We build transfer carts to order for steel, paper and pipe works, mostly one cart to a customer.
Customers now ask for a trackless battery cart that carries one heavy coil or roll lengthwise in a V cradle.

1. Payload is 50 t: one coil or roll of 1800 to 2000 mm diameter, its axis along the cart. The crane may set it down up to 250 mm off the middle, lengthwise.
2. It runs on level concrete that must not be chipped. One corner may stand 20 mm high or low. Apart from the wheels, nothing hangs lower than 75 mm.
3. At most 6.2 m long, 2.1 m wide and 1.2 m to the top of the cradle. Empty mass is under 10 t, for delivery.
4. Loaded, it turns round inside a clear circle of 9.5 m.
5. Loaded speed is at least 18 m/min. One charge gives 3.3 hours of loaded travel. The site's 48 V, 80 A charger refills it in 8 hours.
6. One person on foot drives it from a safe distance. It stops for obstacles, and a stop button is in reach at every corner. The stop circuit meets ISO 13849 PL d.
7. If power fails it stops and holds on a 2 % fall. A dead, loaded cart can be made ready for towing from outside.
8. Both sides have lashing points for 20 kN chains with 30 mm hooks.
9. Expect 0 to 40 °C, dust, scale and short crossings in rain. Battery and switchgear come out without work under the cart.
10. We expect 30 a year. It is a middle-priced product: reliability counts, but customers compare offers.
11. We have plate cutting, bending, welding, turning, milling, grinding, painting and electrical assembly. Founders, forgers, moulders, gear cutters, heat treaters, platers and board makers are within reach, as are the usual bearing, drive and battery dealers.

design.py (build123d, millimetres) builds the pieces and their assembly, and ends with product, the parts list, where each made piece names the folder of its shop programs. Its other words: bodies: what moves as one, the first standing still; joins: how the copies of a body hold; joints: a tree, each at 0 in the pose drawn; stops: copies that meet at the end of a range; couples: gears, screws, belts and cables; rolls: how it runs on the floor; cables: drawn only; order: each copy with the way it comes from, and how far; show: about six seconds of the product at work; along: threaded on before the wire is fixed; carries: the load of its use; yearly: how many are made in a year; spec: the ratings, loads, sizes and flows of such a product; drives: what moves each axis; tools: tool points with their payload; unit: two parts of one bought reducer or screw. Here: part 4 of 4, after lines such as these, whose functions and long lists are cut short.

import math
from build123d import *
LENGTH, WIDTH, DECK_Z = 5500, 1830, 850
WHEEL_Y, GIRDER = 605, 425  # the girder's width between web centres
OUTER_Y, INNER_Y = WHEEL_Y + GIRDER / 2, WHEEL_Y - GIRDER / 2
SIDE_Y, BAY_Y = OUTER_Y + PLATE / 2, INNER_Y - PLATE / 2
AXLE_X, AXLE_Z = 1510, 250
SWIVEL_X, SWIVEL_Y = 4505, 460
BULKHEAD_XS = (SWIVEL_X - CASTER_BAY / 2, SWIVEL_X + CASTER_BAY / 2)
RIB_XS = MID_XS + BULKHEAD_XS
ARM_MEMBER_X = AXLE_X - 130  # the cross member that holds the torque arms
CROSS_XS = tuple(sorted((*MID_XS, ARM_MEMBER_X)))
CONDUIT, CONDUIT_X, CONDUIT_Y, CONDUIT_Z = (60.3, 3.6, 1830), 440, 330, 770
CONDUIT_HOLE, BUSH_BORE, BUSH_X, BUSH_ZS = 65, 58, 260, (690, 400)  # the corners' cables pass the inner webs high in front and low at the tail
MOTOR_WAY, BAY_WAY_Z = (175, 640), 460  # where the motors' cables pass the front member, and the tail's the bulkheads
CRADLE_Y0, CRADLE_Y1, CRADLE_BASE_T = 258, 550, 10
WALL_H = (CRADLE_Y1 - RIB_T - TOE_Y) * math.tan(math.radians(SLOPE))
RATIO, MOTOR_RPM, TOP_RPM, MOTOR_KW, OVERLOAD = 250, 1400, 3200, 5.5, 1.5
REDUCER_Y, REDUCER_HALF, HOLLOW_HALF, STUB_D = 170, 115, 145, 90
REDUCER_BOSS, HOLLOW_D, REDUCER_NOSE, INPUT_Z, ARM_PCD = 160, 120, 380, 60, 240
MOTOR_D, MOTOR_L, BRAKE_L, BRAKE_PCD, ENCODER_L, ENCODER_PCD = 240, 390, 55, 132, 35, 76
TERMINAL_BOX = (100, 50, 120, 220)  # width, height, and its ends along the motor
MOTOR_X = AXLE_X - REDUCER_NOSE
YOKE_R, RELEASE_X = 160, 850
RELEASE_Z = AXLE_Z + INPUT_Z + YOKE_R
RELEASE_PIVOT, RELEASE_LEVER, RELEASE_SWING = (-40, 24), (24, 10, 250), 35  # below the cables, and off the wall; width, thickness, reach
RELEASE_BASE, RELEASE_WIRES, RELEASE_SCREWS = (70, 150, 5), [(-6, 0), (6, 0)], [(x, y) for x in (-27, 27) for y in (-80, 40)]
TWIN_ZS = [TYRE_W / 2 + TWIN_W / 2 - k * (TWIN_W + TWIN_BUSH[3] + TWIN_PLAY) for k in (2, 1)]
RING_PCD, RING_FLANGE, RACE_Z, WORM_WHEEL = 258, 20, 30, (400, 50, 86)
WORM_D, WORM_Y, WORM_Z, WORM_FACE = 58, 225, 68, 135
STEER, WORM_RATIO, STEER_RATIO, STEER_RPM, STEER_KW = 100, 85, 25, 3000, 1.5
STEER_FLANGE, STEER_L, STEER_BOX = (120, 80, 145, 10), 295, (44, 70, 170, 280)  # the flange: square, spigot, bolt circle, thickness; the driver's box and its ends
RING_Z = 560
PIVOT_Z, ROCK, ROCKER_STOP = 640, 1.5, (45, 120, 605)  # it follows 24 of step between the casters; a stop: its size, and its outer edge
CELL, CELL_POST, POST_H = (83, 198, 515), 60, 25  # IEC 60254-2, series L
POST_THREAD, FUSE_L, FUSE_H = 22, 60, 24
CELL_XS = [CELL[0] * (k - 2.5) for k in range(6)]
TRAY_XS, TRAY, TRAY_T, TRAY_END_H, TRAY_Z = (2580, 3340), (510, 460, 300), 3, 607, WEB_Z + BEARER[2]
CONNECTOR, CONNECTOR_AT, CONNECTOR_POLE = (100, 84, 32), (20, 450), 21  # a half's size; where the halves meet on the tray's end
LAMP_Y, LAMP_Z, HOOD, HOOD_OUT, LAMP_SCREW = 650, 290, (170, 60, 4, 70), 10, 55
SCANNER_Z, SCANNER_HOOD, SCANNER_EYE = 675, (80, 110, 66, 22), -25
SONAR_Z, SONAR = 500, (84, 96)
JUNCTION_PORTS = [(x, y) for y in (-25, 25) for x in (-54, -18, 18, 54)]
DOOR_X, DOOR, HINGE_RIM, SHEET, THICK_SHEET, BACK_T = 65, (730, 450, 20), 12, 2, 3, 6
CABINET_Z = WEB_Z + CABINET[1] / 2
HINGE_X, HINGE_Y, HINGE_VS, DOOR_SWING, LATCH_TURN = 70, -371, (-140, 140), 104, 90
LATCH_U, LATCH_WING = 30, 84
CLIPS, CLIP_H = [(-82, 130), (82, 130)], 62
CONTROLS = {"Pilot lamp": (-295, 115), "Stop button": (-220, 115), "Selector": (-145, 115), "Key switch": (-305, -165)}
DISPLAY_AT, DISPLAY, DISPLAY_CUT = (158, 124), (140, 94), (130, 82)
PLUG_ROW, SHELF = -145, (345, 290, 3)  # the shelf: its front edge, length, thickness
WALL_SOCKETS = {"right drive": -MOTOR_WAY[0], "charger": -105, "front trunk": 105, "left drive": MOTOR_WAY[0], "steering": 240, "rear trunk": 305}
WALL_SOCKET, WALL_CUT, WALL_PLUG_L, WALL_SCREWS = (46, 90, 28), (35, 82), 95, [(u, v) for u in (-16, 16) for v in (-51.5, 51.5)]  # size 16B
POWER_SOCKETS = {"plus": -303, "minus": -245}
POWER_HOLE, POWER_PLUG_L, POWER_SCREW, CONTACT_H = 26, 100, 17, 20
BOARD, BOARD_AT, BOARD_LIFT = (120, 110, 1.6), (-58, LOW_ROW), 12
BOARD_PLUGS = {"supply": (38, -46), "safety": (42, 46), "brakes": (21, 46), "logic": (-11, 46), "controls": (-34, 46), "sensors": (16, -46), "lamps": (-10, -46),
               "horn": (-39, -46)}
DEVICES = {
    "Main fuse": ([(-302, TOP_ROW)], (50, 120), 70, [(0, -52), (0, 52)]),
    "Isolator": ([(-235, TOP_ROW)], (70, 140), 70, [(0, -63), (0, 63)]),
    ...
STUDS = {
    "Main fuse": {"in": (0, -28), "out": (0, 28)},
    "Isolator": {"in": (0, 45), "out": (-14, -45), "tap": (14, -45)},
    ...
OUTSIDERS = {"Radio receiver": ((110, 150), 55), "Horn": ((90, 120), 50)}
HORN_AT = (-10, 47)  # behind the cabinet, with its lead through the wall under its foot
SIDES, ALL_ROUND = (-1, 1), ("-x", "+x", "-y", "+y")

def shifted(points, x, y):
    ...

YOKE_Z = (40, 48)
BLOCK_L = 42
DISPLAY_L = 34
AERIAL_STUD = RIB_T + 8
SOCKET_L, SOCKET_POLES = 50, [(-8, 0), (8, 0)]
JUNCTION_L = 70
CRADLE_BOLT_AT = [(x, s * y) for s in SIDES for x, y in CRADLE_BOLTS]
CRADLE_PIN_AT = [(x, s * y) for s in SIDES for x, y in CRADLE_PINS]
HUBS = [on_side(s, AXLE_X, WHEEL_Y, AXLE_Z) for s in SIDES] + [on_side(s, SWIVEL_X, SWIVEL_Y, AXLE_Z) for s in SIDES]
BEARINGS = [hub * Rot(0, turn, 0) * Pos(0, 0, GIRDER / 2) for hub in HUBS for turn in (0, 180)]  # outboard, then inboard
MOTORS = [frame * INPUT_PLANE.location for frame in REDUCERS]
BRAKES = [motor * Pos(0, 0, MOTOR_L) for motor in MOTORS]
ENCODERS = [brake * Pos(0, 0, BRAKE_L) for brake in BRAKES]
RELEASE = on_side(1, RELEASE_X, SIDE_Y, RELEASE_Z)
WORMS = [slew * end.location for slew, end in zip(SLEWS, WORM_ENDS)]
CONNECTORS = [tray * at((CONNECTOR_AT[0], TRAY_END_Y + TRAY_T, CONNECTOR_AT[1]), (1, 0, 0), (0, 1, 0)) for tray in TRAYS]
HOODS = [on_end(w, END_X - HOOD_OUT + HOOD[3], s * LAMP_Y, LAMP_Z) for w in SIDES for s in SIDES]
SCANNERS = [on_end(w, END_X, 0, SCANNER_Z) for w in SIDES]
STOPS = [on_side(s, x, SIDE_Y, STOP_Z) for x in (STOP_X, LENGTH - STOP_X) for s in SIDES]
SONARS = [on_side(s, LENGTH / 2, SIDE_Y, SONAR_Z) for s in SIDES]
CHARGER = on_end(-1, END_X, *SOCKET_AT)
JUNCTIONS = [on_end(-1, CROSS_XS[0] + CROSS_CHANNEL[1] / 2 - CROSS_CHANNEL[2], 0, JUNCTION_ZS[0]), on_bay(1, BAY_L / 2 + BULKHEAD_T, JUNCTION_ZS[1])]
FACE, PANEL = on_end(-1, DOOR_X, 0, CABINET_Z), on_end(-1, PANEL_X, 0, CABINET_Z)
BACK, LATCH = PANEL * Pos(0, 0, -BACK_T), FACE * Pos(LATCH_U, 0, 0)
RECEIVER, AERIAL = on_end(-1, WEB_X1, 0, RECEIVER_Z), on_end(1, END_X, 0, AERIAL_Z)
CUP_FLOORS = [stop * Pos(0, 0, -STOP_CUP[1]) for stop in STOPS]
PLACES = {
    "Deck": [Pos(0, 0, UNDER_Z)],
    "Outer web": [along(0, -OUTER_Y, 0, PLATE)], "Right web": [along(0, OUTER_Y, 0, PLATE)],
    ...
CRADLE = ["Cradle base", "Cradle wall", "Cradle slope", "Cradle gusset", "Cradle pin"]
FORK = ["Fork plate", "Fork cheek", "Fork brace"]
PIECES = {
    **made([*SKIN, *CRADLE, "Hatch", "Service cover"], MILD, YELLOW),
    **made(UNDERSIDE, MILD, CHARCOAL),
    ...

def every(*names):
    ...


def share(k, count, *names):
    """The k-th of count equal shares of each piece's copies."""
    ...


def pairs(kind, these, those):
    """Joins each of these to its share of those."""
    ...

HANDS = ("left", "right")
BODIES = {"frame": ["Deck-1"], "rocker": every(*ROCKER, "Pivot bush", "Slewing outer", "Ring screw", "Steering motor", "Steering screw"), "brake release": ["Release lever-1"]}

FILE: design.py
for k, hand in enumerate(HANDS):
    BODIES[f"{hand} wheel"] = share(k, 4, "Spacer ring", "Locknut") + share(k, 2, "Wheel centre", "Tyre band", "Tyre", "Wheel key", "Drive axle", "Reducer key",
                                                                           "Spherical inner", "Reducer output", "End washer", "End bolt")
    BODIES[f"{hand} rotor"] = share(k, 2, "Motor rotor", "Reducer input", "Brake disc", "Encoder disc")
    BODIES[f"{hand} worm"] = share(k, 2, "Steering worm", "Steering shaft")
    BODIES[f"{hand} fork"] = (share(k, 2, *FORK, "Slewing inner", "Fork bolt", "Bearing sleeve", "Sleeve shim", "Taper cup", "Sleeve bolt")
                              + share(k + 2, 4, "Hub seal", "Grease nipple") + share(k + 1, 3, "Blind cover"))
    BODIES[f"{hand} caster wheel"] = (share(k, 2, "Caster axle", "Keyed twin", "Twin key", "Taper cone") + share(k + 2, 4, "Spacer ring", "Locknut")
                                      + share(2 * k, 4, "Twin band", "Twin tyre"))
    BODIES[f"{hand} twin"] = share(k, 2, "Loose twin", "Twin bush") + share(2 * k + 1, 4, "Twin band", "Twin tyre")
DOOR_DEVICES = ["Stop button-5", *every("Pilot lamp", "Selector", "Key switch")]
BODIES["door"] = DOOR_DEVICES + every("Contact block")[4:] + every("Door", "Door gasket", "Hinge flap", "Hinge screw", "Hinge nut", "Latch housing", "Latch nut",
                                                                  "Cable clip", "Clip screw", "Legend plate", "Display", "Screen")
BODIES["latch"] = every("Latch handle", "Latch bar", "Latch washer", "Latch screw")


def hinge(name, on, place, axis, **more):
    return {"name": name, "type": "hinge", "on": on, "moves": name, "at": list(place), "axis": list(axis), **more}


JOINTS = [hinge("rocker", "frame", (SWIVEL_X, 0, PIVOT_Z), (1, 0, 0), range=[-ROCK, ROCK], holds_by="load")] + [joint for hand, s in zip(HANDS, SIDES) for joint in (
    hinge(f"{hand} wheel", "frame", (AXLE_X, s * WHEEL_Y, AXLE_Z), (0, 1, 0)),
    hinge(f"{hand} rotor", "frame", (MOTOR_X, s * REDUCER_Y, AXLE_Z + INPUT_Z), (1, 0, 0)),
    hinge(f"{hand} fork", "rocker", (SWIVEL_X, s * SWIVEL_Y, RING_Z + RACE_Z), (0, 0, 1), range=[-STEER, STEER]),
    hinge(f"{hand} worm", "rocker", (SWIVEL_X, s * (SWIVEL_Y - WORM_Y), RING_Z + WORM_Z), (s, 0, 0)),
    hinge(f"{hand} caster wheel", f"{hand} fork", (SWIVEL_X, s * SWIVEL_Y, AXLE_Z), (0, 1, 0)),
    hinge(f"{hand} twin", f"{hand} caster wheel", (SWIVEL_X, s * (SWIVEL_Y - TWIN_ZS[1]), AXLE_Z), (0, 1, 0)),
)] + [
    hinge("door", "frame", (HINGE_X, HINGE_Y, CABINET_Z), (0, 0, 1), range=[0, DOOR_SWING], after={"latch": LATCH_TURN}, holds_by=["Latch bar-1", "Bar keeper-1"]),
    hinge("latch", "door", (DOOR_X, -LATCH_U, CABINET_Z), (1, 0, 0), range=[0, LATCH_TURN], holds_by=["Latch handle-1", "Latch housing-1"]),
    hinge("brake release", "frame", (RELEASE_X, SIDE_Y + RELEASE_PIVOT[1], RELEASE_Z + RELEASE_PIVOT[0]), (-1, 0, 0), range=[0, RELEASE_SWING], holds_by="hand"),
]
WHEEL_TORQUE = round(9550 * MOTOR_KW / MOTOR_RPM * RATIO * 0.92, -1)  # up to base speed; four stages pass 92%
STEER_TORQUE = round(9550 * STEER_KW / STEER_RPM * STEER_RATIO * 0.94 * WORM_RATIO * 0.4, -1)  # the gearhead passes 94%, the worm 40%

# ------------------------------------------------------------------ joins; welds are MAG fillets
OUTER, INNER, TAIL, MEMBERS = every("Outer web", "Right web"), every("Inner web"), every("Tail web"), every("Front member", "Cross member")
FRONT_WEBS, REAR_WEBS = [[OUTER[0], inner[0], OUTER[1], inner[1]] for inner in (INNER, TAIL)]
BAY_DIAPHRAGMS = [copy for k in range(2) for copy in share(k, 2, "Diaphragm")[-2:]]
JOINS = [
    *[["Deck-1", copy, "weld"] for copy in OUTER + INNER + TAIL + MEMBERS + every("Front plate", "Rear plate", "Diaphragm", "Bulkhead", "Bulkhead rib", "Rocker stop",
                                                                                   "Rib", "Short rib", "Hatch ledge")],
    *[[copy, web, "weld"] for copy in [*MEMBERS, "Bulkhead-1", *every("Battery bearer")] for web in INNER], *pairs("weld", TAIL, ["Bulkhead-2"]),
    *pairs("weld", FRONT_WEBS, ["Front plate-1"]), *pairs("weld", REAR_WEBS, ["Rear plate-1"]),
    *[join for k in range(2) for join in pairs("weld", share(k, 2, "Diaphragm"), [INNER[k]] * (len(RIB_XS) - 1) + [TAIL[k]])],
    *[join for name in ("Diaphragm", "Rib", "Short rib", "Diagonal rib", "Side channel", "Front flange", "Girder bottom") for join in pairs("weld", every(name), OUTER)],
    *[join for name in ("Cabinet rail", "Girder bottom") for join in pairs("weld", every(name), INNER)], *pairs("weld", every("Cabinet rail"), ["Cable shelf-1"]),
    *pairs("weld", every("Cabinet lug"), every("Cabinet rail")), *pairs("weld", every("Cabinet stop"), INNER), *pairs("weld", every("Tow eye"), ["Rear plate-1"]),
    *pairs("weld", every("Wheel seat"), FRONT_WEBS), *pairs("weld", every("Rear flange"), REAR_WEBS), *pairs("weld", every("Short rib"), every("Wheel seat")[::2]),
    *pairs("weld", every("Bulkhead rib"), every("Bulkhead")), *pairs("weld", every("Rocker stop"), BAY_DIAPHRAGMS), *pairs("weld", every("Seat pad"), every("Wheel seat")),
    *pairs("weld", every("Bolster rib", "Rocker cheek", "Caster pad"), ["Bolster-1"]), *pairs("weld", every("Bolster rib", "Rocker cheek"), ["Bolster lid-1"]),
    *[[rib, cheek, "weld"] for rib in every("Bolster rib") for cheek in every("Rocker cheek")],
    *[[conduit, MEMBERS[k], "weld"] for conduit in every("Conduit") for k in (0, 4)],
    *pairs("weld", every("Torque lug", "Channel stiffener"), [MEMBERS[CROSS_XS.index(ARM_MEMBER_X)]]),
    *pairs("weld", every("Lamp hood"), every("Front plate", "Rear plate")), *pairs("weld", every("Lamp plate"), every("Lamp hood")),
    *[join for name in CRADLE[1:] for join in pairs("weld", every(name), every("Cradle base"))],
    *[join for name in ("Cradle gusset", "Cradle slope") for join in pairs("weld", every(name), every("Cradle wall"))],
    *[join for name in FORK[1:] for join in pairs("weld", every(name), every("Fork plate"))],
    *[[cheek, brace, "weld"] for k in range(2) for cheek in share(k, 2, "Fork cheek") for brace in share(k, 2, "Fork brace")],
    *pairs("weld", every("Tray end"), every("Tray shell")), *pairs("rests", every("Cell"), every("Tray shell")),
    *[[f"Tray lid-{k + 1}", end, "rests"] for k in range(2) for end in share(k, 2, "Tray end")],
    *pairs("weld", every("Cabinet floor", "Front frame", "Rear frame"), ["Cabinet shell-1"]), *pairs("weld", every("Front frame", "Rear frame"), ["Cabinet floor-1"]),
    *pairs("weld", every("Cabinet tab"), ["Cabinet floor-1"]),
    *pairs("weld", every("Stop cup"), every("Stop bezel")), *[["Bar keeper-1", copy, "weld"] for copy in every("Cabinet floor", "Front frame")],
    *[[nut, f"{sheet}-1", "press"] for name, sheet in (("Hinge nut", "Door"), ("Shell nut", "Cabinet shell"), ("Back nut", "Rear frame"))
      for nut in every(name)],
    *pairs("press", every("Tyre band"), every("Wheel centre")), *pairs("press", every("Twin bush"), every("Loose twin")),
    *pairs("press", every("Twin band")[::2], every("Keyed twin")), *pairs("press", every("Twin band")[1::2], every("Loose twin")),
    *[join for name in ("Wheel centre", "Wheel key", "Reducer key") for join in pairs("press", every(name), every("Drive axle"))],
    *pairs("press", every("Twin key"), every("Caster axle")),
    *pairs("press", every("Spherical inner", "Taper cone"), every("Drive axle", "Caster axle")),
    *pairs("press", every("Hub seal"), every("Bearing box", "Bearing sleeve")), *pairs("press", every("Shaft seal"), every("Through cover")),
    # Reducer input and brake hub are keyed push fits on the motor's shaft, and the encoder has a clamp ring
    *[join for name in ("Reducer input", "Brake disc", "Encoder disc") for join in pairs("press", every(name), every("Motor rotor"))],
    *pairs("press", every("Steering worm"), every("Steering shaft")), *pairs("press", every("Arm bush"), every("Torque arm")),
    *pairs("press", every("Pivot bush"), every("Rocker cheek")),
    *pairs("press", every("Cable bush"), [*INNER, *INNER, *TAIL, INNER[1], *[MEMBERS[k] for k in (0, 0, 5, 5, 6)], *every("Bulkhead")]),
    *pairs("press", every("Conduit bush"), 2 * every("Conduit")),
    *pairs("glue", every("Reflector"), ["Front plate-1"] * 2 + ["Rear plate-1"] * 2 + OUTER * 2),
    *pairs("glue", every("Door gasket", "Legend plate"), ["Door-1"]), ["Display-1", "Door-1", "snap"],
    ["Remote base-1", "Deck-1", "rests"],
]

# ------------------------------------------------------------------ order of assembly
UP, DOWN, AHEAD, ASTERN = (0, 0, 1), (0, 0, -1), (-1, 0, 0), (1, 0, 0)


def put(copies, way=None, travel=100):
    return {"put": list(copies), **({"from": list(way), "travel": travel} if way else {})}


def from_below(step, drop=450):
    """The same step for a place inside the frame: up from underneath, then along its way."""
    return {"put": step["put"], "path": [[v * step["travel"] for v in step["from"]], [0, 0, -drop]]} if "from" in step else step


def group(name, steps, way, travel):
    return [{"group": name, "steps": steps}, put([f"@{name}"], way, travel)]


def outward(frame, way=1):
    """The direction of a place's z."""
    return tuple(round(way * v, 4) for v in Plane(frame).z_dir)


def each(copies, travel=100, way=1):
    """Puts copies in along their own z, those that come the same way in one step."""
    ways = {}
    for copy in copies:
        name, _, number = copy.rpartition("-")
        ways.setdefault(outward(PLACES[name][int(number) - 1], way), []).append(copy)
    return [put(some, direction, travel) for direction, some in ways.items()]


def sideways(travel, *names, inward=False):
    """Puts the left half of the copies in from the left, and the right half from the right."""
    return [put(share(k, 2, name), (0, -s if inward else s, 0), travel) for name in names for k, s in enumerate(SIDES)]


FRAME_STEPS = [
    put(["Deck-1"]), put(every("Hatch ledge"), DOWN), put(INNER + TAIL, DOWN), put(MEMBERS, DOWN, 700),
    put(every("Bulkhead", "Diaphragm"), DOWN, 700), put(every("Bulkhead rib", "Rocker stop", "Cabinet stop"), DOWN, 700), from_below(put(every("Channel stiffener"), AHEAD), 700),
    put(every("Torque lug"), DOWN, 600), put(every("Conduit"), AHEAD, 2400),
    put(every("Battery bearer"), DOWN, 150), *[put([web], (0, s, 0), 150) for web, s in zip(OUTER, SIDES)], put(["Front plate-1"], AHEAD), put(["Rear plate-1"], ASTERN), put(every("Tow eye"), ASTERN),
    put(every("Wheel seat"), DOWN, 450), put(every("Seat pad"), DOWN, 450),
    put(every("Front flange", "Cabinet rail", "Girder bottom", "Rear flange"), DOWN), put(["Cable shelf-1"], AHEAD, 650), put(every("Cabinet lug"), DOWN),
    *sideways(150, "Rib", "Short rib", "Diagonal rib", "Side channel"),
    *[from_below(step) for k in range(4) for step in
      group(f"lamp hood {k + 1}", [put([f"Lamp hood-{k + 1}"]), *each([f"Lamp plate-{k + 1}"], 30, -1)], outward(HOODS[k], -1), 100)],
]


def wedge_steps(k):
    return group(f"{HANDS[k]} wedge", [put(share(k, 2, "Cradle base")), *[put(share(k, 2, name), UP, 200) for name in
                                                                        ("Cradle pin", "Cradle gusset", "Cradle wall", "Cradle slope")]], UP, 100)


def bearing_steps(j, housing, rings, covers, bolts):
    """One end of an axle: the housing with its seal, then bearing, locknut and cover."""
    way, stub = outward(BEARINGS[j]), 340 * (j in (1, 3))
    sealed = group(f"housing {j + 1}", [put([housing]), put([f"Hub seal-{j + 1}"], outward(BEARINGS[j], -1), 30)], way, 130 + stub)
    return [*sealed, put(rings, way, 90 + stub), *[put([copy], way, 60 + stub) for copy in (f"Locknut-{j + 1}", *covers)], put(bolts, way, 85),
            *each([f"Grease nipple-{j + 1}"], 20)]


def drive_steps(k):
    out, inboard, n = outward(HUBS[k]), outward(HUBS[k], -1), k + 1
    axle = group(f"drive axle {n}", [put([f"Drive axle-{n}"]), put([f"Wheel key-{n}"], UP, 40)], inboard, 440)
    ends = [step for j, cover in ((2 * k, f"Blind cover-{n}"), (2 * k + 1, f"Through cover-{n}"))
            for step in bearing_steps(j, f"Bearing box-{j + 1}", share(j, 4, "Spherical outer", "Spherical inner"), [cover], share(j, 4, "Cover bolt"))]
    gearmotor = [put(share(k, 2, "Reducer case", "Reducer output", "Reducer input")),
                 *group(f"torque arm {n}", [put([f"Torque arm-{n}"]), put([f"Arm bush-{n}"], out, 60)], out, 40), put(share(k, 2, "Arm bolt"), out, 60),
                 *[put(share(k, 2, *names), AHEAD, 110) for names in (("Motor stator", "Motor rotor"), ("Motor screw",), ("Brake body", "Brake disc"),
                                                                     ("Brake screw",), ("Encoder housing", "Encoder disc"), ("Encoder screw",))]]
    return group(f"{HANDS[k]} drive", [put([f"Wheel centre-{n}"]), put(share(k, 2, "Tyre band", "Tyre"), out, 320), *axle,
                                       put([f"Spacer ring-{n}"], out, 130), *ends, put([f"Shaft seal-{n}"], inboard, 340),
                                       *[put([key], way, 300) for key, way in zip(share(k, 2, "Reducer key"), (UP, DOWN))],
                                       *group(f"gearmotor {n}", gearmotor, inboard, 310),
                                       put([f"End washer-{n}"], inboard, 30), put([f"End bolt-{n}"], inboard, 60)], DOWN, 600)


ROCKER_STEPS = [
    *group("rocker", [put(["Bolster-1"]), put(every("Bolster rib"), UP), put(every("Caster pad"), DOWN), *each(every("Rocker cheek")), put(["Bolster lid-1"], UP),
                      *each(every("Pivot bush"), 60)], DOWN, 700),
    *[from_below(step, 650) for step in each(every("Trunnion"), 80) + each(every("Trunnion bolt"), 120)],
]


def caster_steps(k):
    """Built and shimmed on the bench, then lifted in whole; its motor follows through the rear wall."""
    out, inboard, n = outward(HUBS[k + 2]), outward(HUBS[k + 2], -1), k + 1
    fork = group(f"fork weldment {n}", [put([f"Fork plate-{n}"]), put(share(k, 2, "Fork cheek"), DOWN), put(share(k, 2, "Fork brace"), DOWN, 400)], DOWN, 50)
    axle = group(f"caster axle {n}", [put([f"Caster axle-{n}"]), put([f"Twin key-{n}"], UP, 40)], out, 720)
    keyed = group(f"keyed twin {n}", [put([f"Keyed twin-{n}"]), put(share(2 * k, 4, "Twin band", "Twin tyre"), out, 150)], DOWN, 450)
    loose = group(f"loose twin {n}", [put([f"Loose twin-{n}"]), *each(share(k, 2, "Twin bush"), 70), put(share(2 * k + 1, 4, "Twin band", "Twin tyre"), out, 160)], DOWN, 450)
    ends = [step for j in (2 * k, 2 * k + 1) for step in bearing_steps(j + 4, f"Bearing sleeve-{j + 1}", share(j, 4, "Taper cup", "Taper cone"),
                                                                       [f"Sleeve shim-{j + 1}", f"Blind cover-{j + 3}"], share(j, 4, "Sleeve bolt"))]
    bench = [put(share(k, 2, "Slewing outer", "Slewing inner", "Steering worm")), *fork, put(share(k, 2, "Fork bolt"), DOWN, 90), *keyed, *loose, *axle,
             put([f"Spacer ring-{n + 2}"], inboard, 130), *ends]
    return [*group(f"{HANDS[k]} caster", bench, DOWN, 600), put(share(k, 2, "Ring screw"), DOWN, 80),
            put(share(k, 2, "Steering motor", "Steering shaft"), ASTERN, 950), put(share(k, 2, "Steering screw"), ASTERN, 900)]


def tray_steps(k):
    return group(f"battery {k + 1}", [put(share(k, 2, "Tray shell")), put(share(k, 2, "Tray end"), UP, 320),
                                      put(share(k, 2, "Battery socket", "Battery plug"), (0, 1, 0), 40), *each(share(k, 2, "Connector screw"), 40),
                                      *[put([cell], UP, 640) for cell in share(k, 2, "Cell")]], UP, 700)


DOOR_STEPS = [put(["Door-1"]), put(every("Hinge nut", "Door gasket", "Cable clip"), ASTERN, 30), put(every("Clip screw"), AHEAD, 20),
              put(DOOR_DEVICES + every("Legend plate"), AHEAD, 30), put(every("Display", "Screen"), AHEAD, 50),
              put(every("Contact block")[4:], ASTERN, 30), put(["Latch housing-1"], AHEAD, 30), put(["Latch nut-1"], ASTERN, 20),
              *[put(share(k, 2, "Hinge leaf", "Hinge flap"), (0, -1, 0), 50) for k in (0, 1)], *each(every("Hinge screw"), 20)]
PANEL_STEPS = [put(["Back plate-1"]), put(every(*DEVICES, "Board spacer"), AHEAD), put(["Horn-1"], ASTERN), *each(every("Device screw")[:-2], 20),
               *[put(every(f"{kind} socket", f"{kind} plug"), ASTERN, 40) for kind in ("Wall", "Power")], put(every("Entry screw"), ASTERN, 110),
               put(["Relay board-1"], AHEAD), put(every("Board screw"), AHEAD, 20)]
CABINET_STEPS = [
    put(["Cabinet shell-1"]), *each(every("Shell nut"), 20), *group("floor", [put(["Cabinet floor-1"]), put(every("Cabinet tab"), DOWN, 20)], DOWN, 100),
    put(["Front frame-1"], AHEAD), put(["Bar keeper-1"], ASTERN, 280), *group("rear frame", [put(["Rear frame-1"]), put(every("Back nut"), AHEAD, 20)], ASTERN, 100),
    *group("door", DOOR_STEPS, AHEAD, 100), *each(every("Leaf screw"), 20),
    {**put(["Latch bar-1"], ASTERN, 280), "turn": {"at": [DOOR_X, -LATCH_U, CABINET_Z], "axis": list(ASTERN), "angle": LATCH_TURN}}, put(["Latch handle-1"], AHEAD, 40),
    *[put(every(name), ASTERN, 280) for name in ("Latch washer", "Latch screw")],
    *group("switch panel", PANEL_STEPS, ASTERN, 100), put(every("Back screw"), ASTERN, 20),
]
FITTING_STEPS = [
    *[step for k in range(4) for step in group(f"stop box {k + 1}", [
        put([f"Stop bezel-{k + 1}"]), *each([f"Stop cup-{k + 1}"], 20, -1), *each([f"Stop button-{k + 1}"], 70), *each([f"Contact block-{k + 1}"], 30)],
        outward(STOPS[k]), 120)],
    *[step for k in range(2) for step in group(f"scanner {k + 1}", [
        put([f"Scanner hood-{k + 1}"]), put(share(k, 2, "Scanner base", "Scanner head"), outward(SCANNERS[k]), 80), *each(share(k, 2, "Scanner screw"), 20)],
        outward(SCANNERS[k]), 60)],
    *[put(share(k, 4, "Lamp", "Lamp lens"), outward(HOODS[k]), 90) for k in range(4)],
    *[put(share(k, 2, "Sonar base", "Sonar face"), outward(SONARS[k])) for k in range(2)],
    put(every("Charging socket", "Socket catch"), AHEAD), put(every("Release base", "Release lever"), (0, 1, 0)), put(every("Service cover", "Aerial"), ASTERN),
    *each(every("Socket screw", "Fitting screw", "Release screw", "Service screw"), 25),
    *[from_below(step, 700) for step in each(every("Radio receiver", "Junction box"), 160) + each(every("Device screw")[-2:] + every("Inside screw"), 160)],
    *each(every("Reflector", "Cable bush", "Conduit bush"), 30),
]
ORDER = [
    *FRAME_STEPS, *wedge_steps(0), *wedge_steps(1),
    *[put(share(k, 4, name), way, 80) for name in ("Cradle washer", "Cradle nut") for k, way in enumerate((AHEAD, ASTERN, AHEAD, ASTERN))],
    *[{"put": [bolt], "path": [[0, 0, -100], [0, math.copysign(60, y - math.copysign(INNER_Y, y)), 0], [0, 0, -700]]}
      for bolt, (_, y) in zip(every("Cradle bolt"), CRADLE_BOLT_AT)],
    *[{"put": [copy], "path": [[0, 0, -100], [0, -math.copysign(60, y), 0], [0, 0, -250], [(CROSS_XS[5] - x) / 4, 0, 0], [0, 0, -450]]}
      for name in ("Pin washer", "Pin bolt") for copy, (x, y) in zip(every(name), CRADLE_PIN_AT)],
    *drive_steps(0), *drive_steps(1),
    *[put(share(k, 4, name), (0, s, 0), 80) for name in ("Box washer", "Box nut") for k, s in enumerate((-1, 1, 1, -1))],
    *each(every("Box bolt"), 100),
    *[{"put": share(k, 2, name), "path": [[0, -out * s, 0], [260, 0, 0], [0, 0, -700]]} for name, out in (("Arm pin", 140), ("Arm screw", 40)) for k, s in enumerate(SIDES)],
    *ROCKER_STEPS, *caster_steps(0), *caster_steps(1),
    *tray_steps(0), *tray_steps(1), put(every("Tray bolt", "Battery fuse"), UP, 30), put(every("Tray lid"), UP),
    *FITTING_STEPS, *group("cabinet", CABINET_STEPS, AHEAD, 500), put(every("Rail bolt"), AHEAD, 30),
    put(every("Hatch"), UP, 40), put(every("Hatch screw"), UP, 40),
    put(every("Remote base", "Remote case", "Remote stick", "Remote toggle", "Remote stop", "Remote guard", "Remote belt"), UP, 250),
]


# ------------------------------------------------------------------ cables
def cable(d, colour, corners, moving=("frame", 0)):
    """Straight runs between corners, bent at four diameters where there is room; moving names a body, and how many of the first corners go with it."""
    points = [Vector(*corner) for corner in corners]
    runs = [b - a for a, b in zip(points, points[1:])]
    wanted = [0, *[4 * d * math.tan(math.radians(a.get_angle(b)) / 2) for a, b in zip(runs, runs[1:])], 0]
    room = [min(1, (run.length - 2) / max(a + b, 1)) for run, a, b in zip(runs, wanted, wanted[1:])]
    stations = [(0, points[0], runs[0])]
    for k in range(1, len(runs)):
        reach = wanted[k] * min(room[k - 1], room[k])
        stations += [(k, points[k] + way * reach * run.normalized(), run) for way, run in ((-1, runs[k - 1]), (1, runs[k]))][reach == 0:]
    stations.append((len(runs), points[-1], runs[-1]))
    return {"d": d, "finish": f"{colour} rubber", "through": [[moving[0] if k < moving[1] else "frame", [round(v, 2) for v in point],
                                                               [round(v, 4) for v in run.normalized()]] for k, point, run in stations]}


def point(frame, x, y, z):
    return tuple((frame * Pos(x, y, z)).position)


def terminal(name, stud, copy=0):
    """A stud of a device on the back plate, as (u, v, height)."""
    places, _, height, _ = DEVICES[name]
    return *shifted([STUDS[name][stud]], *places[copy])[0], height


def plug(name):
    return BOARD_AT[0] + BOARD_PLUGS[name][0], BOARD_AT[1] + BOARD_PLUGS[name][1], BOARD_LIFT + BOARD[2]


def contact(socket, v=0):
    """A socket of the back wall, from inside."""
    return {**WALL_SOCKETS, **POWER_SOCKETS}[socket], PLUG_ROW + v, CONTACT_H


def pole(k):
    return terminal("Terminal strip", k)


def rise(end, height):
    """From a terminal out to the level at which its cable runs."""
    return [point(PANEL, *end), point(PANEL, *end[:2], height)]


def jumper(d, colour, a, b, height):
    return cable(d, colour, rise(a, height) + rise(b, height)[::-1])


BATTERY_D, BAR_D = 20, 8  # 120 mm2 for 90 C: round cable, and insulated flexible bar 24 x 5 by its thickness
ARMATURE_D, FIELD_D, CHARGE_D, WIRE_D = 11, 10, 10, 6  # 35 mm2; 4 x 2.5 mm2 for field and brake; 25 mm2; signal cores, or up to 4 mm2
STEER_D, TRUNK_D, LOOP_D, BOWDEN_D = 15, 14, 9, 7  # 2 x 10 mm2 with logic, bus and enable cores; 25 x 0.5 mm2; 18 x 0.5 mm2; a wire of 2.5 in its sheath
POST_Z, POST_IN, POST_OUT = TRAY_Z + TRAY_T + CELL[2] + POST_H, CELL[1] / 2 - CELL_POST, CELL[1] / 2 + CELL_POST
LINK_Z = POST_Z + 42
DROP_X, BIGHT_X, BIGHT_Z, CONDUIT_END = 368, 600, 480, CONDUIT_X + CONDUIT[2]
PLUS_WAY, MINUS_WAY = [(CONDUIT_Y + s * 8, CONDUIT_Z - s * 7) for s in (1, -1)]  # the battery's pair has the right conduit to itself
LEFT_WAYS = {"left": (-8, -4), "right": (8, -4), "trunk": (-4, 12)}


def bight(socket, aside=0):
    """From a plug on the cabinet's back, round over the shelf and forward again to where it rises to the front member."""
    u, v, _ = contact(socket)
    x, y, z = point(BACK, u - aside, v, -(POWER_PLUG_L if socket in POWER_SOCKETS else WALL_PLUG_L))
    return [(x, y, z), (BIGHT_X, y, z), (BIGHT_X, y, BIGHT_Z), (DROP_X, y, BIGHT_Z)]


def link(a, b):
    return cable(BAR_D, "black", [(*a, POST_Z), (*a, LINK_Z), (*b, LINK_Z), (*b, POST_Z)])


def connector_tail(k, half, sign, reach):
    """The last straight into a pole of a tray's plug (-1) or socket (1); plus lies above minus."""
    return [point(CONNECTORS[k], half * (CONNECTOR[0] + out), -sign * CONNECTOR_POLE, CONNECTOR[2] / 2) for out in (reach, 0)]


def battery_cables():
    for k, x0 in enumerate(TRAY_XS):
        xs = [x0 + x for x in CELL_XS]
        yield from (link((xs[j], s * y), (xs[j + 1], s * y)) for s in SIDES for j in range(5) for y in [POST_IN if j % 2 else POST_OUT])
        yield link((xs[0], -POST_IN), (xs[0], POST_IN))
        plus, minus, fuse_z = connector_tail(k, 1, 1, 90), connector_tail(k, 1, -1, 125), POST_Z + FUSE_H
        yield cable(BAR_D, "red", [(xs[-1], POST_IN + 25, fuse_z), (xs[-1], POST_IN + 25, fuse_z + 30), (*plus[0][:2], fuse_z + 30), *plus])
        yield cable(BAR_D, "black", [(xs[-1], -POST_IN, POST_Z), (xs[-1], -POST_IN, LINK_Z), (minus[0][0], 0, LINK_Z), (*minus[0][:2], LINK_Z), *minus])
    beyond = CROSS_XS[5] + 100
    for k, colour, socket, way, x in ((0, "red", "plus", PLUS_WAY, CONDUIT_END + 50), (1, "black", "minus", MINUS_WAY, beyond)):
        yield cable(BATTERY_D, colour, [*bight(socket), (DROP_X, *way), (x, *way), *connector_tail(k, -1, 1 - 2 * k, 50 + 30 * k)])
    leaving = connector_tail(0, -1, -1, 75)[::-1]
    yield cable(BATTERY_D, "black", [*leaving, (leaving[1][0], PLUS_WAY[0] + 10, leaving[1][2]), (TRAY_XS[0], PLUS_WAY[0] + 10, leaving[1][2]), (TRAY_XS[0] + 200, *PLUS_WAY),
                                     (beyond + 30, *PLUS_WAY), *connector_tail(1, -1, 1, 45)])
    for d, colour, aside, up, (u, v) in ((CHARGE_D, "red", -11, -8, SOCKET_POLES[1]), (CHARGE_D, "black", 0, -8, SOCKET_POLES[0]), (WIRE_D, "grey", 10, -8, (0, -14))):
        way, socket, x, z = bight("charger", aside), point(CHARGER, u, v, -SOCKET_L), BUSH_X + aside, BUSH_ZS[0] + up
        y = way[0][1]
        yield cable(d, colour, [*way, (DROP_X, y, z), (x, y, z), (x, WHEEL_Y - 120, z), (x, *socket[1:]), socket])


def panel_cables():
    t = terminal
    for d, colour, a, b, height in (
        (BAR_D, "red", contact("plus"), t("Main fuse", "in"), 100),
        (BAR_D, "red", t("Main fuse", "out"), t("Isolator", "in"), 112),
        (BAR_D, "red", t("Isolator", "out"), t("Contactor", "in"), 100),
        (BAR_D, "red", t("Contactor", "onward"), t("Contactor", "in", 1), 100),
        (BAR_D, "red", t("Contactor", "onward", 1), t("Steering fuses", "in"), 100),
        (BAR_D, "red", t("Contactor", "left", 1), t("Motor controller", "B+"), 96),
        (BAR_D, "red", t("Contactor", "right", 1), t("Motor controller", "B+", 1), 112),
        (BAR_D, "red", t("Isolator", "tap"), t("Branch fuses", "in"), 128),
        (BAR_D, "black", contact("minus"), t("Negative bar", "battery"), 104),
        (BAR_D, "black", t("Negative bar", "left"), t("Motor controller", "B-"), 96),
        (BAR_D, "black", t("Negative bar", "right"), t("Motor controller", "B-", 1), 120),
        (BAR_D, "black", t("Negative bar", "steering"), t("Steering fuses", "return"), 100),
        (CHARGE_D, "red", t("Branch fuses", "charger"), contact("charger", -5), 112),
        (CHARGE_D, "black", t("Negative bar", "charger"), contact("charger", 20), 140),
        (WIRE_D, "grey", contact("charger", -28), pole(5), 104),
        (ARMATURE_D, "red", t("Motor controller", "M+"), contact("left drive", -10), 112),
        (ARMATURE_D, "black", t("Motor controller", "M-"), contact("left drive", -30), 120),
        (FIELD_D, "grey", t("Motor controller", "field"), contact("left drive", 10), 104),
        (WIRE_D, "green", t("Motor controller", "encoder"), contact("left drive", 30), 92),
        (ARMATURE_D, "red", t("Motor controller", "M+", 1), contact("right drive", -10), 116),
        (ARMATURE_D, "black", t("Motor controller", "M-", 1), contact("right drive", 10), 120),
        (FIELD_D, "grey", t("Motor controller", "field", 1), contact("right drive", 30), 120),
        (WIRE_D, "green", t("Motor controller", "encoder", 1), contact("right drive", -30), 92),
        (STEER_D, "orange", t("Steering fuses", "left"), contact("steering", 20), 144),
        (STEER_D, "orange", t("Steering fuses", "right"), contact("steering", -20), 136),
        (TRUNK_D, "grey", pole(8), contact("front trunk"), 104),
        (TRUNK_D, "grey", pole(17), contact("rear trunk"), 92),
        (WIRE_D, "red", t("Branch fuses", "precharge"), t("Precharge relay", "in"), 92),
        (WIRE_D, "red", t("Precharge relay", "out"), t("Precharge resistor", "in"), 100),
        (WIRE_D, "red", t("Precharge resistor", "out"), t("Steering fuses", "precharge"), 120),
        (WIRE_D, "red", t("Branch fuses", "converter"), t("Converter", "plus"), 112),
        (WIRE_D, "black", t("Negative bar", "converter"), t("Converter", "minus"), 164),
        (LOOP_D, "grey", t("Converter", "out"), plug("supply"), 96),
        (WIRE_D, "grey", t("Converter", "enable"), pole(15), 116),
        (WIRE_D, "grey", plug("safety"), t("Safety controller", "supply"), 104),
        (WIRE_D, "grey", plug("brakes"), t("Safety controller", "brakes"), 92),
        (WIRE_D, "grey", plug("logic"), pole(2), 116),
        (WIRE_D, "grey", plug("controls"), pole(1), 112),
        (WIRE_D, "grey", plug("sensors"), pole(4), 104),
        (WIRE_D, "grey", plug("lamps"), pole(3), 84),
        (LOOP_D, "grey", t("Safety controller", "inputs"), pole(6), 112),
        (WIRE_D, "grey", t("Safety controller", "precharge"), t("Precharge relay", "coil"), 104),
        (WIRE_D, "grey", t("Safety controller", "contactor 1"), t("Contactor", "coil"), 92),
        (WIRE_D, "grey", t("Safety controller", "contactor 2"), t("Contactor", "coil", 1), 92),
        (WIRE_D, "grey", t("Safety controller", "left"), t("Motor controller", "enable"), 96),
        (WIRE_D, "grey", t("Safety controller", "right"), t("Motor controller", "enable", 1), 96),
        (WIRE_D, "grey", t("Motor controller", "bus"), pole(14), 124),
        (WIRE_D, "grey", t("Motor controller", "bus", 1), pole(7), 124),
        (WIRE_D, "grey", t("Steering fuses", "bus"), pole(0), 152),
    ):
        yield jumper(d, colour, a, b, height)
    horn = (*HORN_AT, -BACK_T)
    yield jumper(WIRE_D, "grey", plug("horn"), horn, 60)


def drive_cables(k):
    """Armature, field and brake to the motor's terminal box, from there on to the brake, and the encoder's own cable; then the brake's Bowden cable."""
    side, (_, height, start, end) = SIDES[k], TERMINAL_BOX
    box = MOTOR_D / 2 + height
    for d, colour, aside in ((ARMATURE_D, "red", -17), (ARMATURE_D, "black", -5), (FIELD_D, "grey", 7), (WIRE_D, "green", 17)):
        way = bight(f"{HANDS[k]} drive", aside)
        y, z = way[0][1], MOTOR_WAY[1]
        last = point(ENCODERS[k], 0, 29, ENCODER_L / 2) if d == WIRE_D else point(MOTORS[k], side * REDUCER_Y - y, box, (start + end) / 2)
        yield cable(d, colour, [*way, (DROP_X, y, z), (last[0], y, z), *[(last[0], y, z - 80), (*last[:2], last[2] + 60)] * (d == WIRE_D), last])
    over = box - 35
    yield cable(WIRE_D, "grey", [point(MOTORS[k], 40, over, end), point(BRAKES[k], 40, over, 25), point(BRAKES[k], 40, 64, 25)])
    lever = point(RELEASE, *RELEASE_WIRES[k], RELEASE_PIVOT[1] - RELEASE_LEVER[1] / 2)
    yoke = point(BRAKES[k], 0, YOKE_R, YOKE_Z[0])
    yield cable(BOWDEN_D, "black", [lever, (lever[0], *yoke[1:]), yoke], ("brake release", 1))


def to_tail(socket, aside, name):
    """From the cabinet along the left girder, and under the rocker through both bulkheads."""
    y, z = LEFT_WAYS[name]
    way, x = (y - CONDUIT_Y, z + CONDUIT_Z), CROSS_XS[-1] + 110 + 1.5 * z - y
    return [*bight(socket, aside), (DROP_X - 1.3 * z, *way), (x, *way), (x, way[0], BAY_WAY_Z + z), (x + 60, y, BAY_WAY_Z + z)]


def steering_cable(k):
    """It comes back to its motor's plug through the bulkhead's window, in a loop that takes the rocker's swing."""
    way, end = to_tail("steering", 8 * SIDES[k], HANDS[k]), point(WORMS[k], STEER_BOX[1] + 6, 0, STEER_BOX[3])
    x, z = BULKHEAD_XS[1] + 190, way[-1][2]
    return cable(STEER_D, "orange", [*way, (x, *way[-1][1:]), (x, end[1], z), (x, *end[1:]), end][::-1], ("rocker", 1))


def port(end, k):
    return point(JUNCTIONS[end], *JUNCTION_PORTS[k], JUNCTION_L)


def corner_cables(end, k, ports):
    """From a junction box through the inner web, to the stop button and the lamp of one corner."""
    side, j, z = SIDES[k], 2 * end + k, BUSH_ZS[end] + 12
    button, lamp = point(CUP_FLOORS[j], 0, 0, -BLOCK_L), point(HOODS[j], 0, 0, 0)
    for number, offset in zip(ports, (-7, 7)):
        start, x = port(end, number), (BUSH_X + offset, LENGTH - BUSH_X - offset)[end]
        tail = ([(x, side * WHEEL_Y, z), (button[0], side * WHEEL_Y, button[2]), button] if offset < 0 else
                [(x, side * (WHEEL_Y - 160), z), (x + 30 - 60 * end, side * (WHEEL_Y - 160), z - 50), (x + 30 - 60 * end, side * (WHEEL_Y - 160), LAMP_Z), (x, *lamp[1:]), lamp])
        yield cable(WIRE_D, "grey", [start, (x, *start[1:]), (x, side * (BAY_Y - 110), z), *tail])

def field_cables():
    for end, k, ports in ((0, 0, (5, 2)), (0, 1, (4, 0)), (1, 0, (4, 0)), (1, 1, (7, 3))):
        yield from corner_cables(end, k, ports)
    way, end = bight("front trunk"), port(0, 3)
    yield cable(TRUNK_D, "grey", [*way, (DROP_X - 15, *end[1:]), end])
    way, end, x = to_tail("rear trunk", 0, "trunk"), port(1, 5), BULKHEAD_XS[1] + 270
    yield cable(TRUNK_D, "grey", [*way, (x, *way[-1][1:]), (x, *end[1:]), end])
    front, rear = [point(scanner, 0, SCANNER_EYE, SHEET) for scanner in SCANNERS]
    receiver = point(RECEIVER, 0, -30, OUTSIDERS["Radio receiver"][1])
    for start, xs, end in ((port(0, 1), (200, 120), front), (port(1, 6), (LENGTH - 190, LENGTH - 150), rear), (port(1, 2), (LENGTH - 220, LENGTH - 140), receiver)):
        yield cable(WIRE_D, "grey", [start, (xs[0], *start[1:]), (xs[1], *end[1:]), end])
    aerial, socket = point(AERIAL, 0, 0, -AERIAL_STUD), point(RECEIVER, 0, OUTSIDERS["Radio receiver"][0][1] / 2 - 15, 40)
    yield cable(4, "black", [socket, (socket[0], *aerial[1:]), aerial])
    for k, side in enumerate(SIDES):
        start, front_x, x = port(0, 7 - k), DROP_X + 10 - 12 * k, CONDUIT_END + 25
        y, z = -CONDUIT_Y + (16, 9)[k], CONDUIT_Z + (8, 15)[k]
        over = [(x, y, z), (x, 0, z + 25), (x, BAY_Y - 14, z + 25)] if side > 0 else [(x, y, z), (x + 10, y + 15, z - 60)]
        yield cable(WIRE_D, "grey", [start, (front_x, *start[1:]), (front_x, y, z), *over, (x + 30, side * (BAY_Y - 30), SONAR_Z),
                                     (LENGTH / 2, side * (BAY_Y - 30), SONAR_Z), point(SONARS[k], 0, 0, 0)])


def door_cables():
    """Through both clips to the door's hinge, then down in a loop that takes the swing."""
    level, run_v = -SHEET - CLIP_H, CLIPS[0][1]
    (pilot, stop, selector, key), back = CONTROLS.values(), -SHEET - BLOCK_L
    starts = [(key, back, [(key[0] - 20, run_v + 8)]), *[(place, back, [(place[0] + 40, run_v + up)]) for place, up in ((pilot, 3), (stop, -2), (selector, -7))],
              ((DISPLAY_AT[0], DISPLAY_AT[1] - 20), -DISPLAY_L, [])]
    for k, (place, depth, bends) in enumerate(starts):
        lane, hang, v = 340 - 7 * k, -120 + 8 * k, [place, *bends][-1][1]
        way = [point(FACE, *place, depth), *[point(FACE, *p, level) for p in (place, *bends, (lane, v), (lane, hang))]]
        yield cable(5, "grey", [*way, point(PANEL, lane, hang, 130 + 6 * k), *rise(pole(13 - k), 130 + 6 * k)[::-1]], ("door", len(way) - 1))


# 48 V rail: 24 cells of 460 Ah in two trays, each with a plug. Battery + > main fuse 355 A > isolator > two contactors in series > B+ of both controllers and
#   the steering fuses; all returns meet on the negative bar. All drives at their rating take 349 A, and 453 A for seconds; a loaded run takes 103 A, and so
#   lasts 3.5 hours. The whole path, cell links included, is 120 mm2 with plugs and switchgear of 500 A; at 355 A the pair in its conduit reaches 80 C.
#   Each tray's post fuse of 630 A only clears a short ahead of the main fuse, so any fault in the cart blows a fuse in the cabinet.
#   Each controller has a 200 A fuse, feeds its motor's armature by two leads of 35 mm2 (135 A; 200 A at the peak, with 150 A at most from the battery) and
#   its field and brake by a third cable, and reads its encoder. Each steering motor (37 A; 74 A for seconds) has a 50 A fuse, and one cable for power, logic,
#   enable and bus. Lugs, ties and the cell links' bolts are left off
# Branch fuses, behind the isolator: 100 A for the charging socket (25 mm2); 20 A for the converter (4 mm2); 5 A for the precharge.
# Precharge: after a reset the safety controller closes the relay, and 15 ohm (3.2 A at first) bring the drives' 30 mF to 98% in 2 s; it then closes the
#   contactors and opens the relay, or gives up after 3 s. After a stop or with the key off, relay and contactors are open and nothing feeds the drives.
# 24 V rail: the converter, 20 A, started by the key switch. It carries 8.5 A, and so has 15 A in hand to blow a branch's fuse. Fuses on the relay board:
#   3 A safety controller with contactors and precharge relay (1.4 A); 3 A each brake (1.7 A); 2 A the logic of all four drives (1 A); 2 A receiver, display,
#   selector and pilot lamp (0.5 A); 2 A sensors (0.4 A); 3 A four lamps (1.5 A; the selector works their relay); 2 A horn (0.25 A).
# Stops: five buttons and the receiver's stop contacts (the remote's button, or a lost signal) lie in two channels of the safety controller. It drops both
#   contactors and both brakes, watches the mirror contacts, and stays off until it is reset from the remote; the horn then sounds before a start.
#   A charger's plug opens the socket's pilot contacts and so bars travel. Nothing bridges a sensor: the scanner that faces the way of travel, and the side
#   sensor that a turn swings toward, ramp the drives to rest before the brakes close, so the cart can always back away, and only after a reset.
# Each controller lifts its own brake, through the safety controller's contacts, and drops it on a fault; it then stops the other side too.
# The receiver commands the display's vehicle controller, and that the wheels and both steering angles, over one bus. Buttons, lamps and sensors hang on a
#   junction box at each end, and each box on a trunk cable.
CABLES = [*battery_cables(), *panel_cables(), *drive_cables(0), *drive_cables(1), steering_cable(0), steering_cable(1), *field_cables(), *door_cables()]

PAYLOAD_KG = 50000
product = {
    "name": "V-frame heavy transfer cart, 50 t",
    "yearly": 30,
    "pieces": PIECES,
    "bodies": BODIES,
    "joins": JOINS,
    "joints": JOINTS,
    "stops": [{"joint": "door", "at": DOOR_SWING, "between": ["Door-1", "Front plate-1"]},
              *[{"joint": "latch", "at": turn, "between": ["Latch handle-1", "Latch housing-1"]} for turn in (0, LATCH_TURN)],
              *[{"joint": "brake release", "at": turn, "between": ["Release lever-1", "Release base-1"]} for turn in (0, RELEASE_SWING)],
              *[{"joint": "rocker", "at": s * ROCK, "between": ["Rocker cheek-1", f"Rocker stop-{s + 2}"]} for s in SIDES]],
    "couples": [{"follows": f"{hand} {rotor}", "drive": f"{hand} {joint}", "ratio": ratio, "between": share(k, 2, *gears), "unit": True}
                for k, hand in enumerate(HANDS) for rotor, joint, ratio, gears in (("rotor", "wheel", RATIO, ("Reducer input", "Reducer output")),
                                                                                   ("worm", "fork", WORM_RATIO, ("Steering worm", "Slewing inner")))],
    "drives": [drive for k, hand in enumerate(HANDS) for drive in (
        {"joint": f"{hand} wheel", "by": share(k, 2, "Motor stator", "Motor rotor"), "rated": WHEEL_TORQUE, "peak": OVERLOAD * WHEEL_TORQUE,
         "speed": round(6 * TOP_RPM / RATIO), "brake": True},
        {"joint": f"{hand} fork", "by": share(k, 2, "Steering motor", "Steering shaft"), "rated": STEER_TORQUE, "peak": 2 * STEER_TORQUE,
         "speed": round(6 * STEER_RPM / STEER_RATIO / WORM_RATIO, 1)})],
    "rolls": {"along": [1, 0, 0], "wheels": [wheel for k, hand in enumerate(HANDS) for wheel in
                                             ([f"{hand} wheel", f"Tyre-{k + 1}"], [f"{hand} caster wheel", *share(k, 2, "Twin tyre")])]},
    "tools": [{"on": "Cradle slope-1", "at": [LENGTH / 2, 0, DECK_Z + CRADLE_BASE_T + WALL_H], "payload_kg": PAYLOAD_KG}],
    "carries": [{"on": every("Cradle slope"), "newtons": round(9.81 * PAYLOAD_KG)}],
    "cables": CABLES,
    "order": ORDER,
    "show": [{"move": {"roll": 900}, "seconds": 2.7}, {"move": {"left fork": 26, "right fork": 30}, "seconds": 3.6}],
    "spec": {"size": [LENGTH, WIDTH, 1035], "grams": 8000000, "volts": 48, "watts": 14000, "run_hours": 3.3},
}
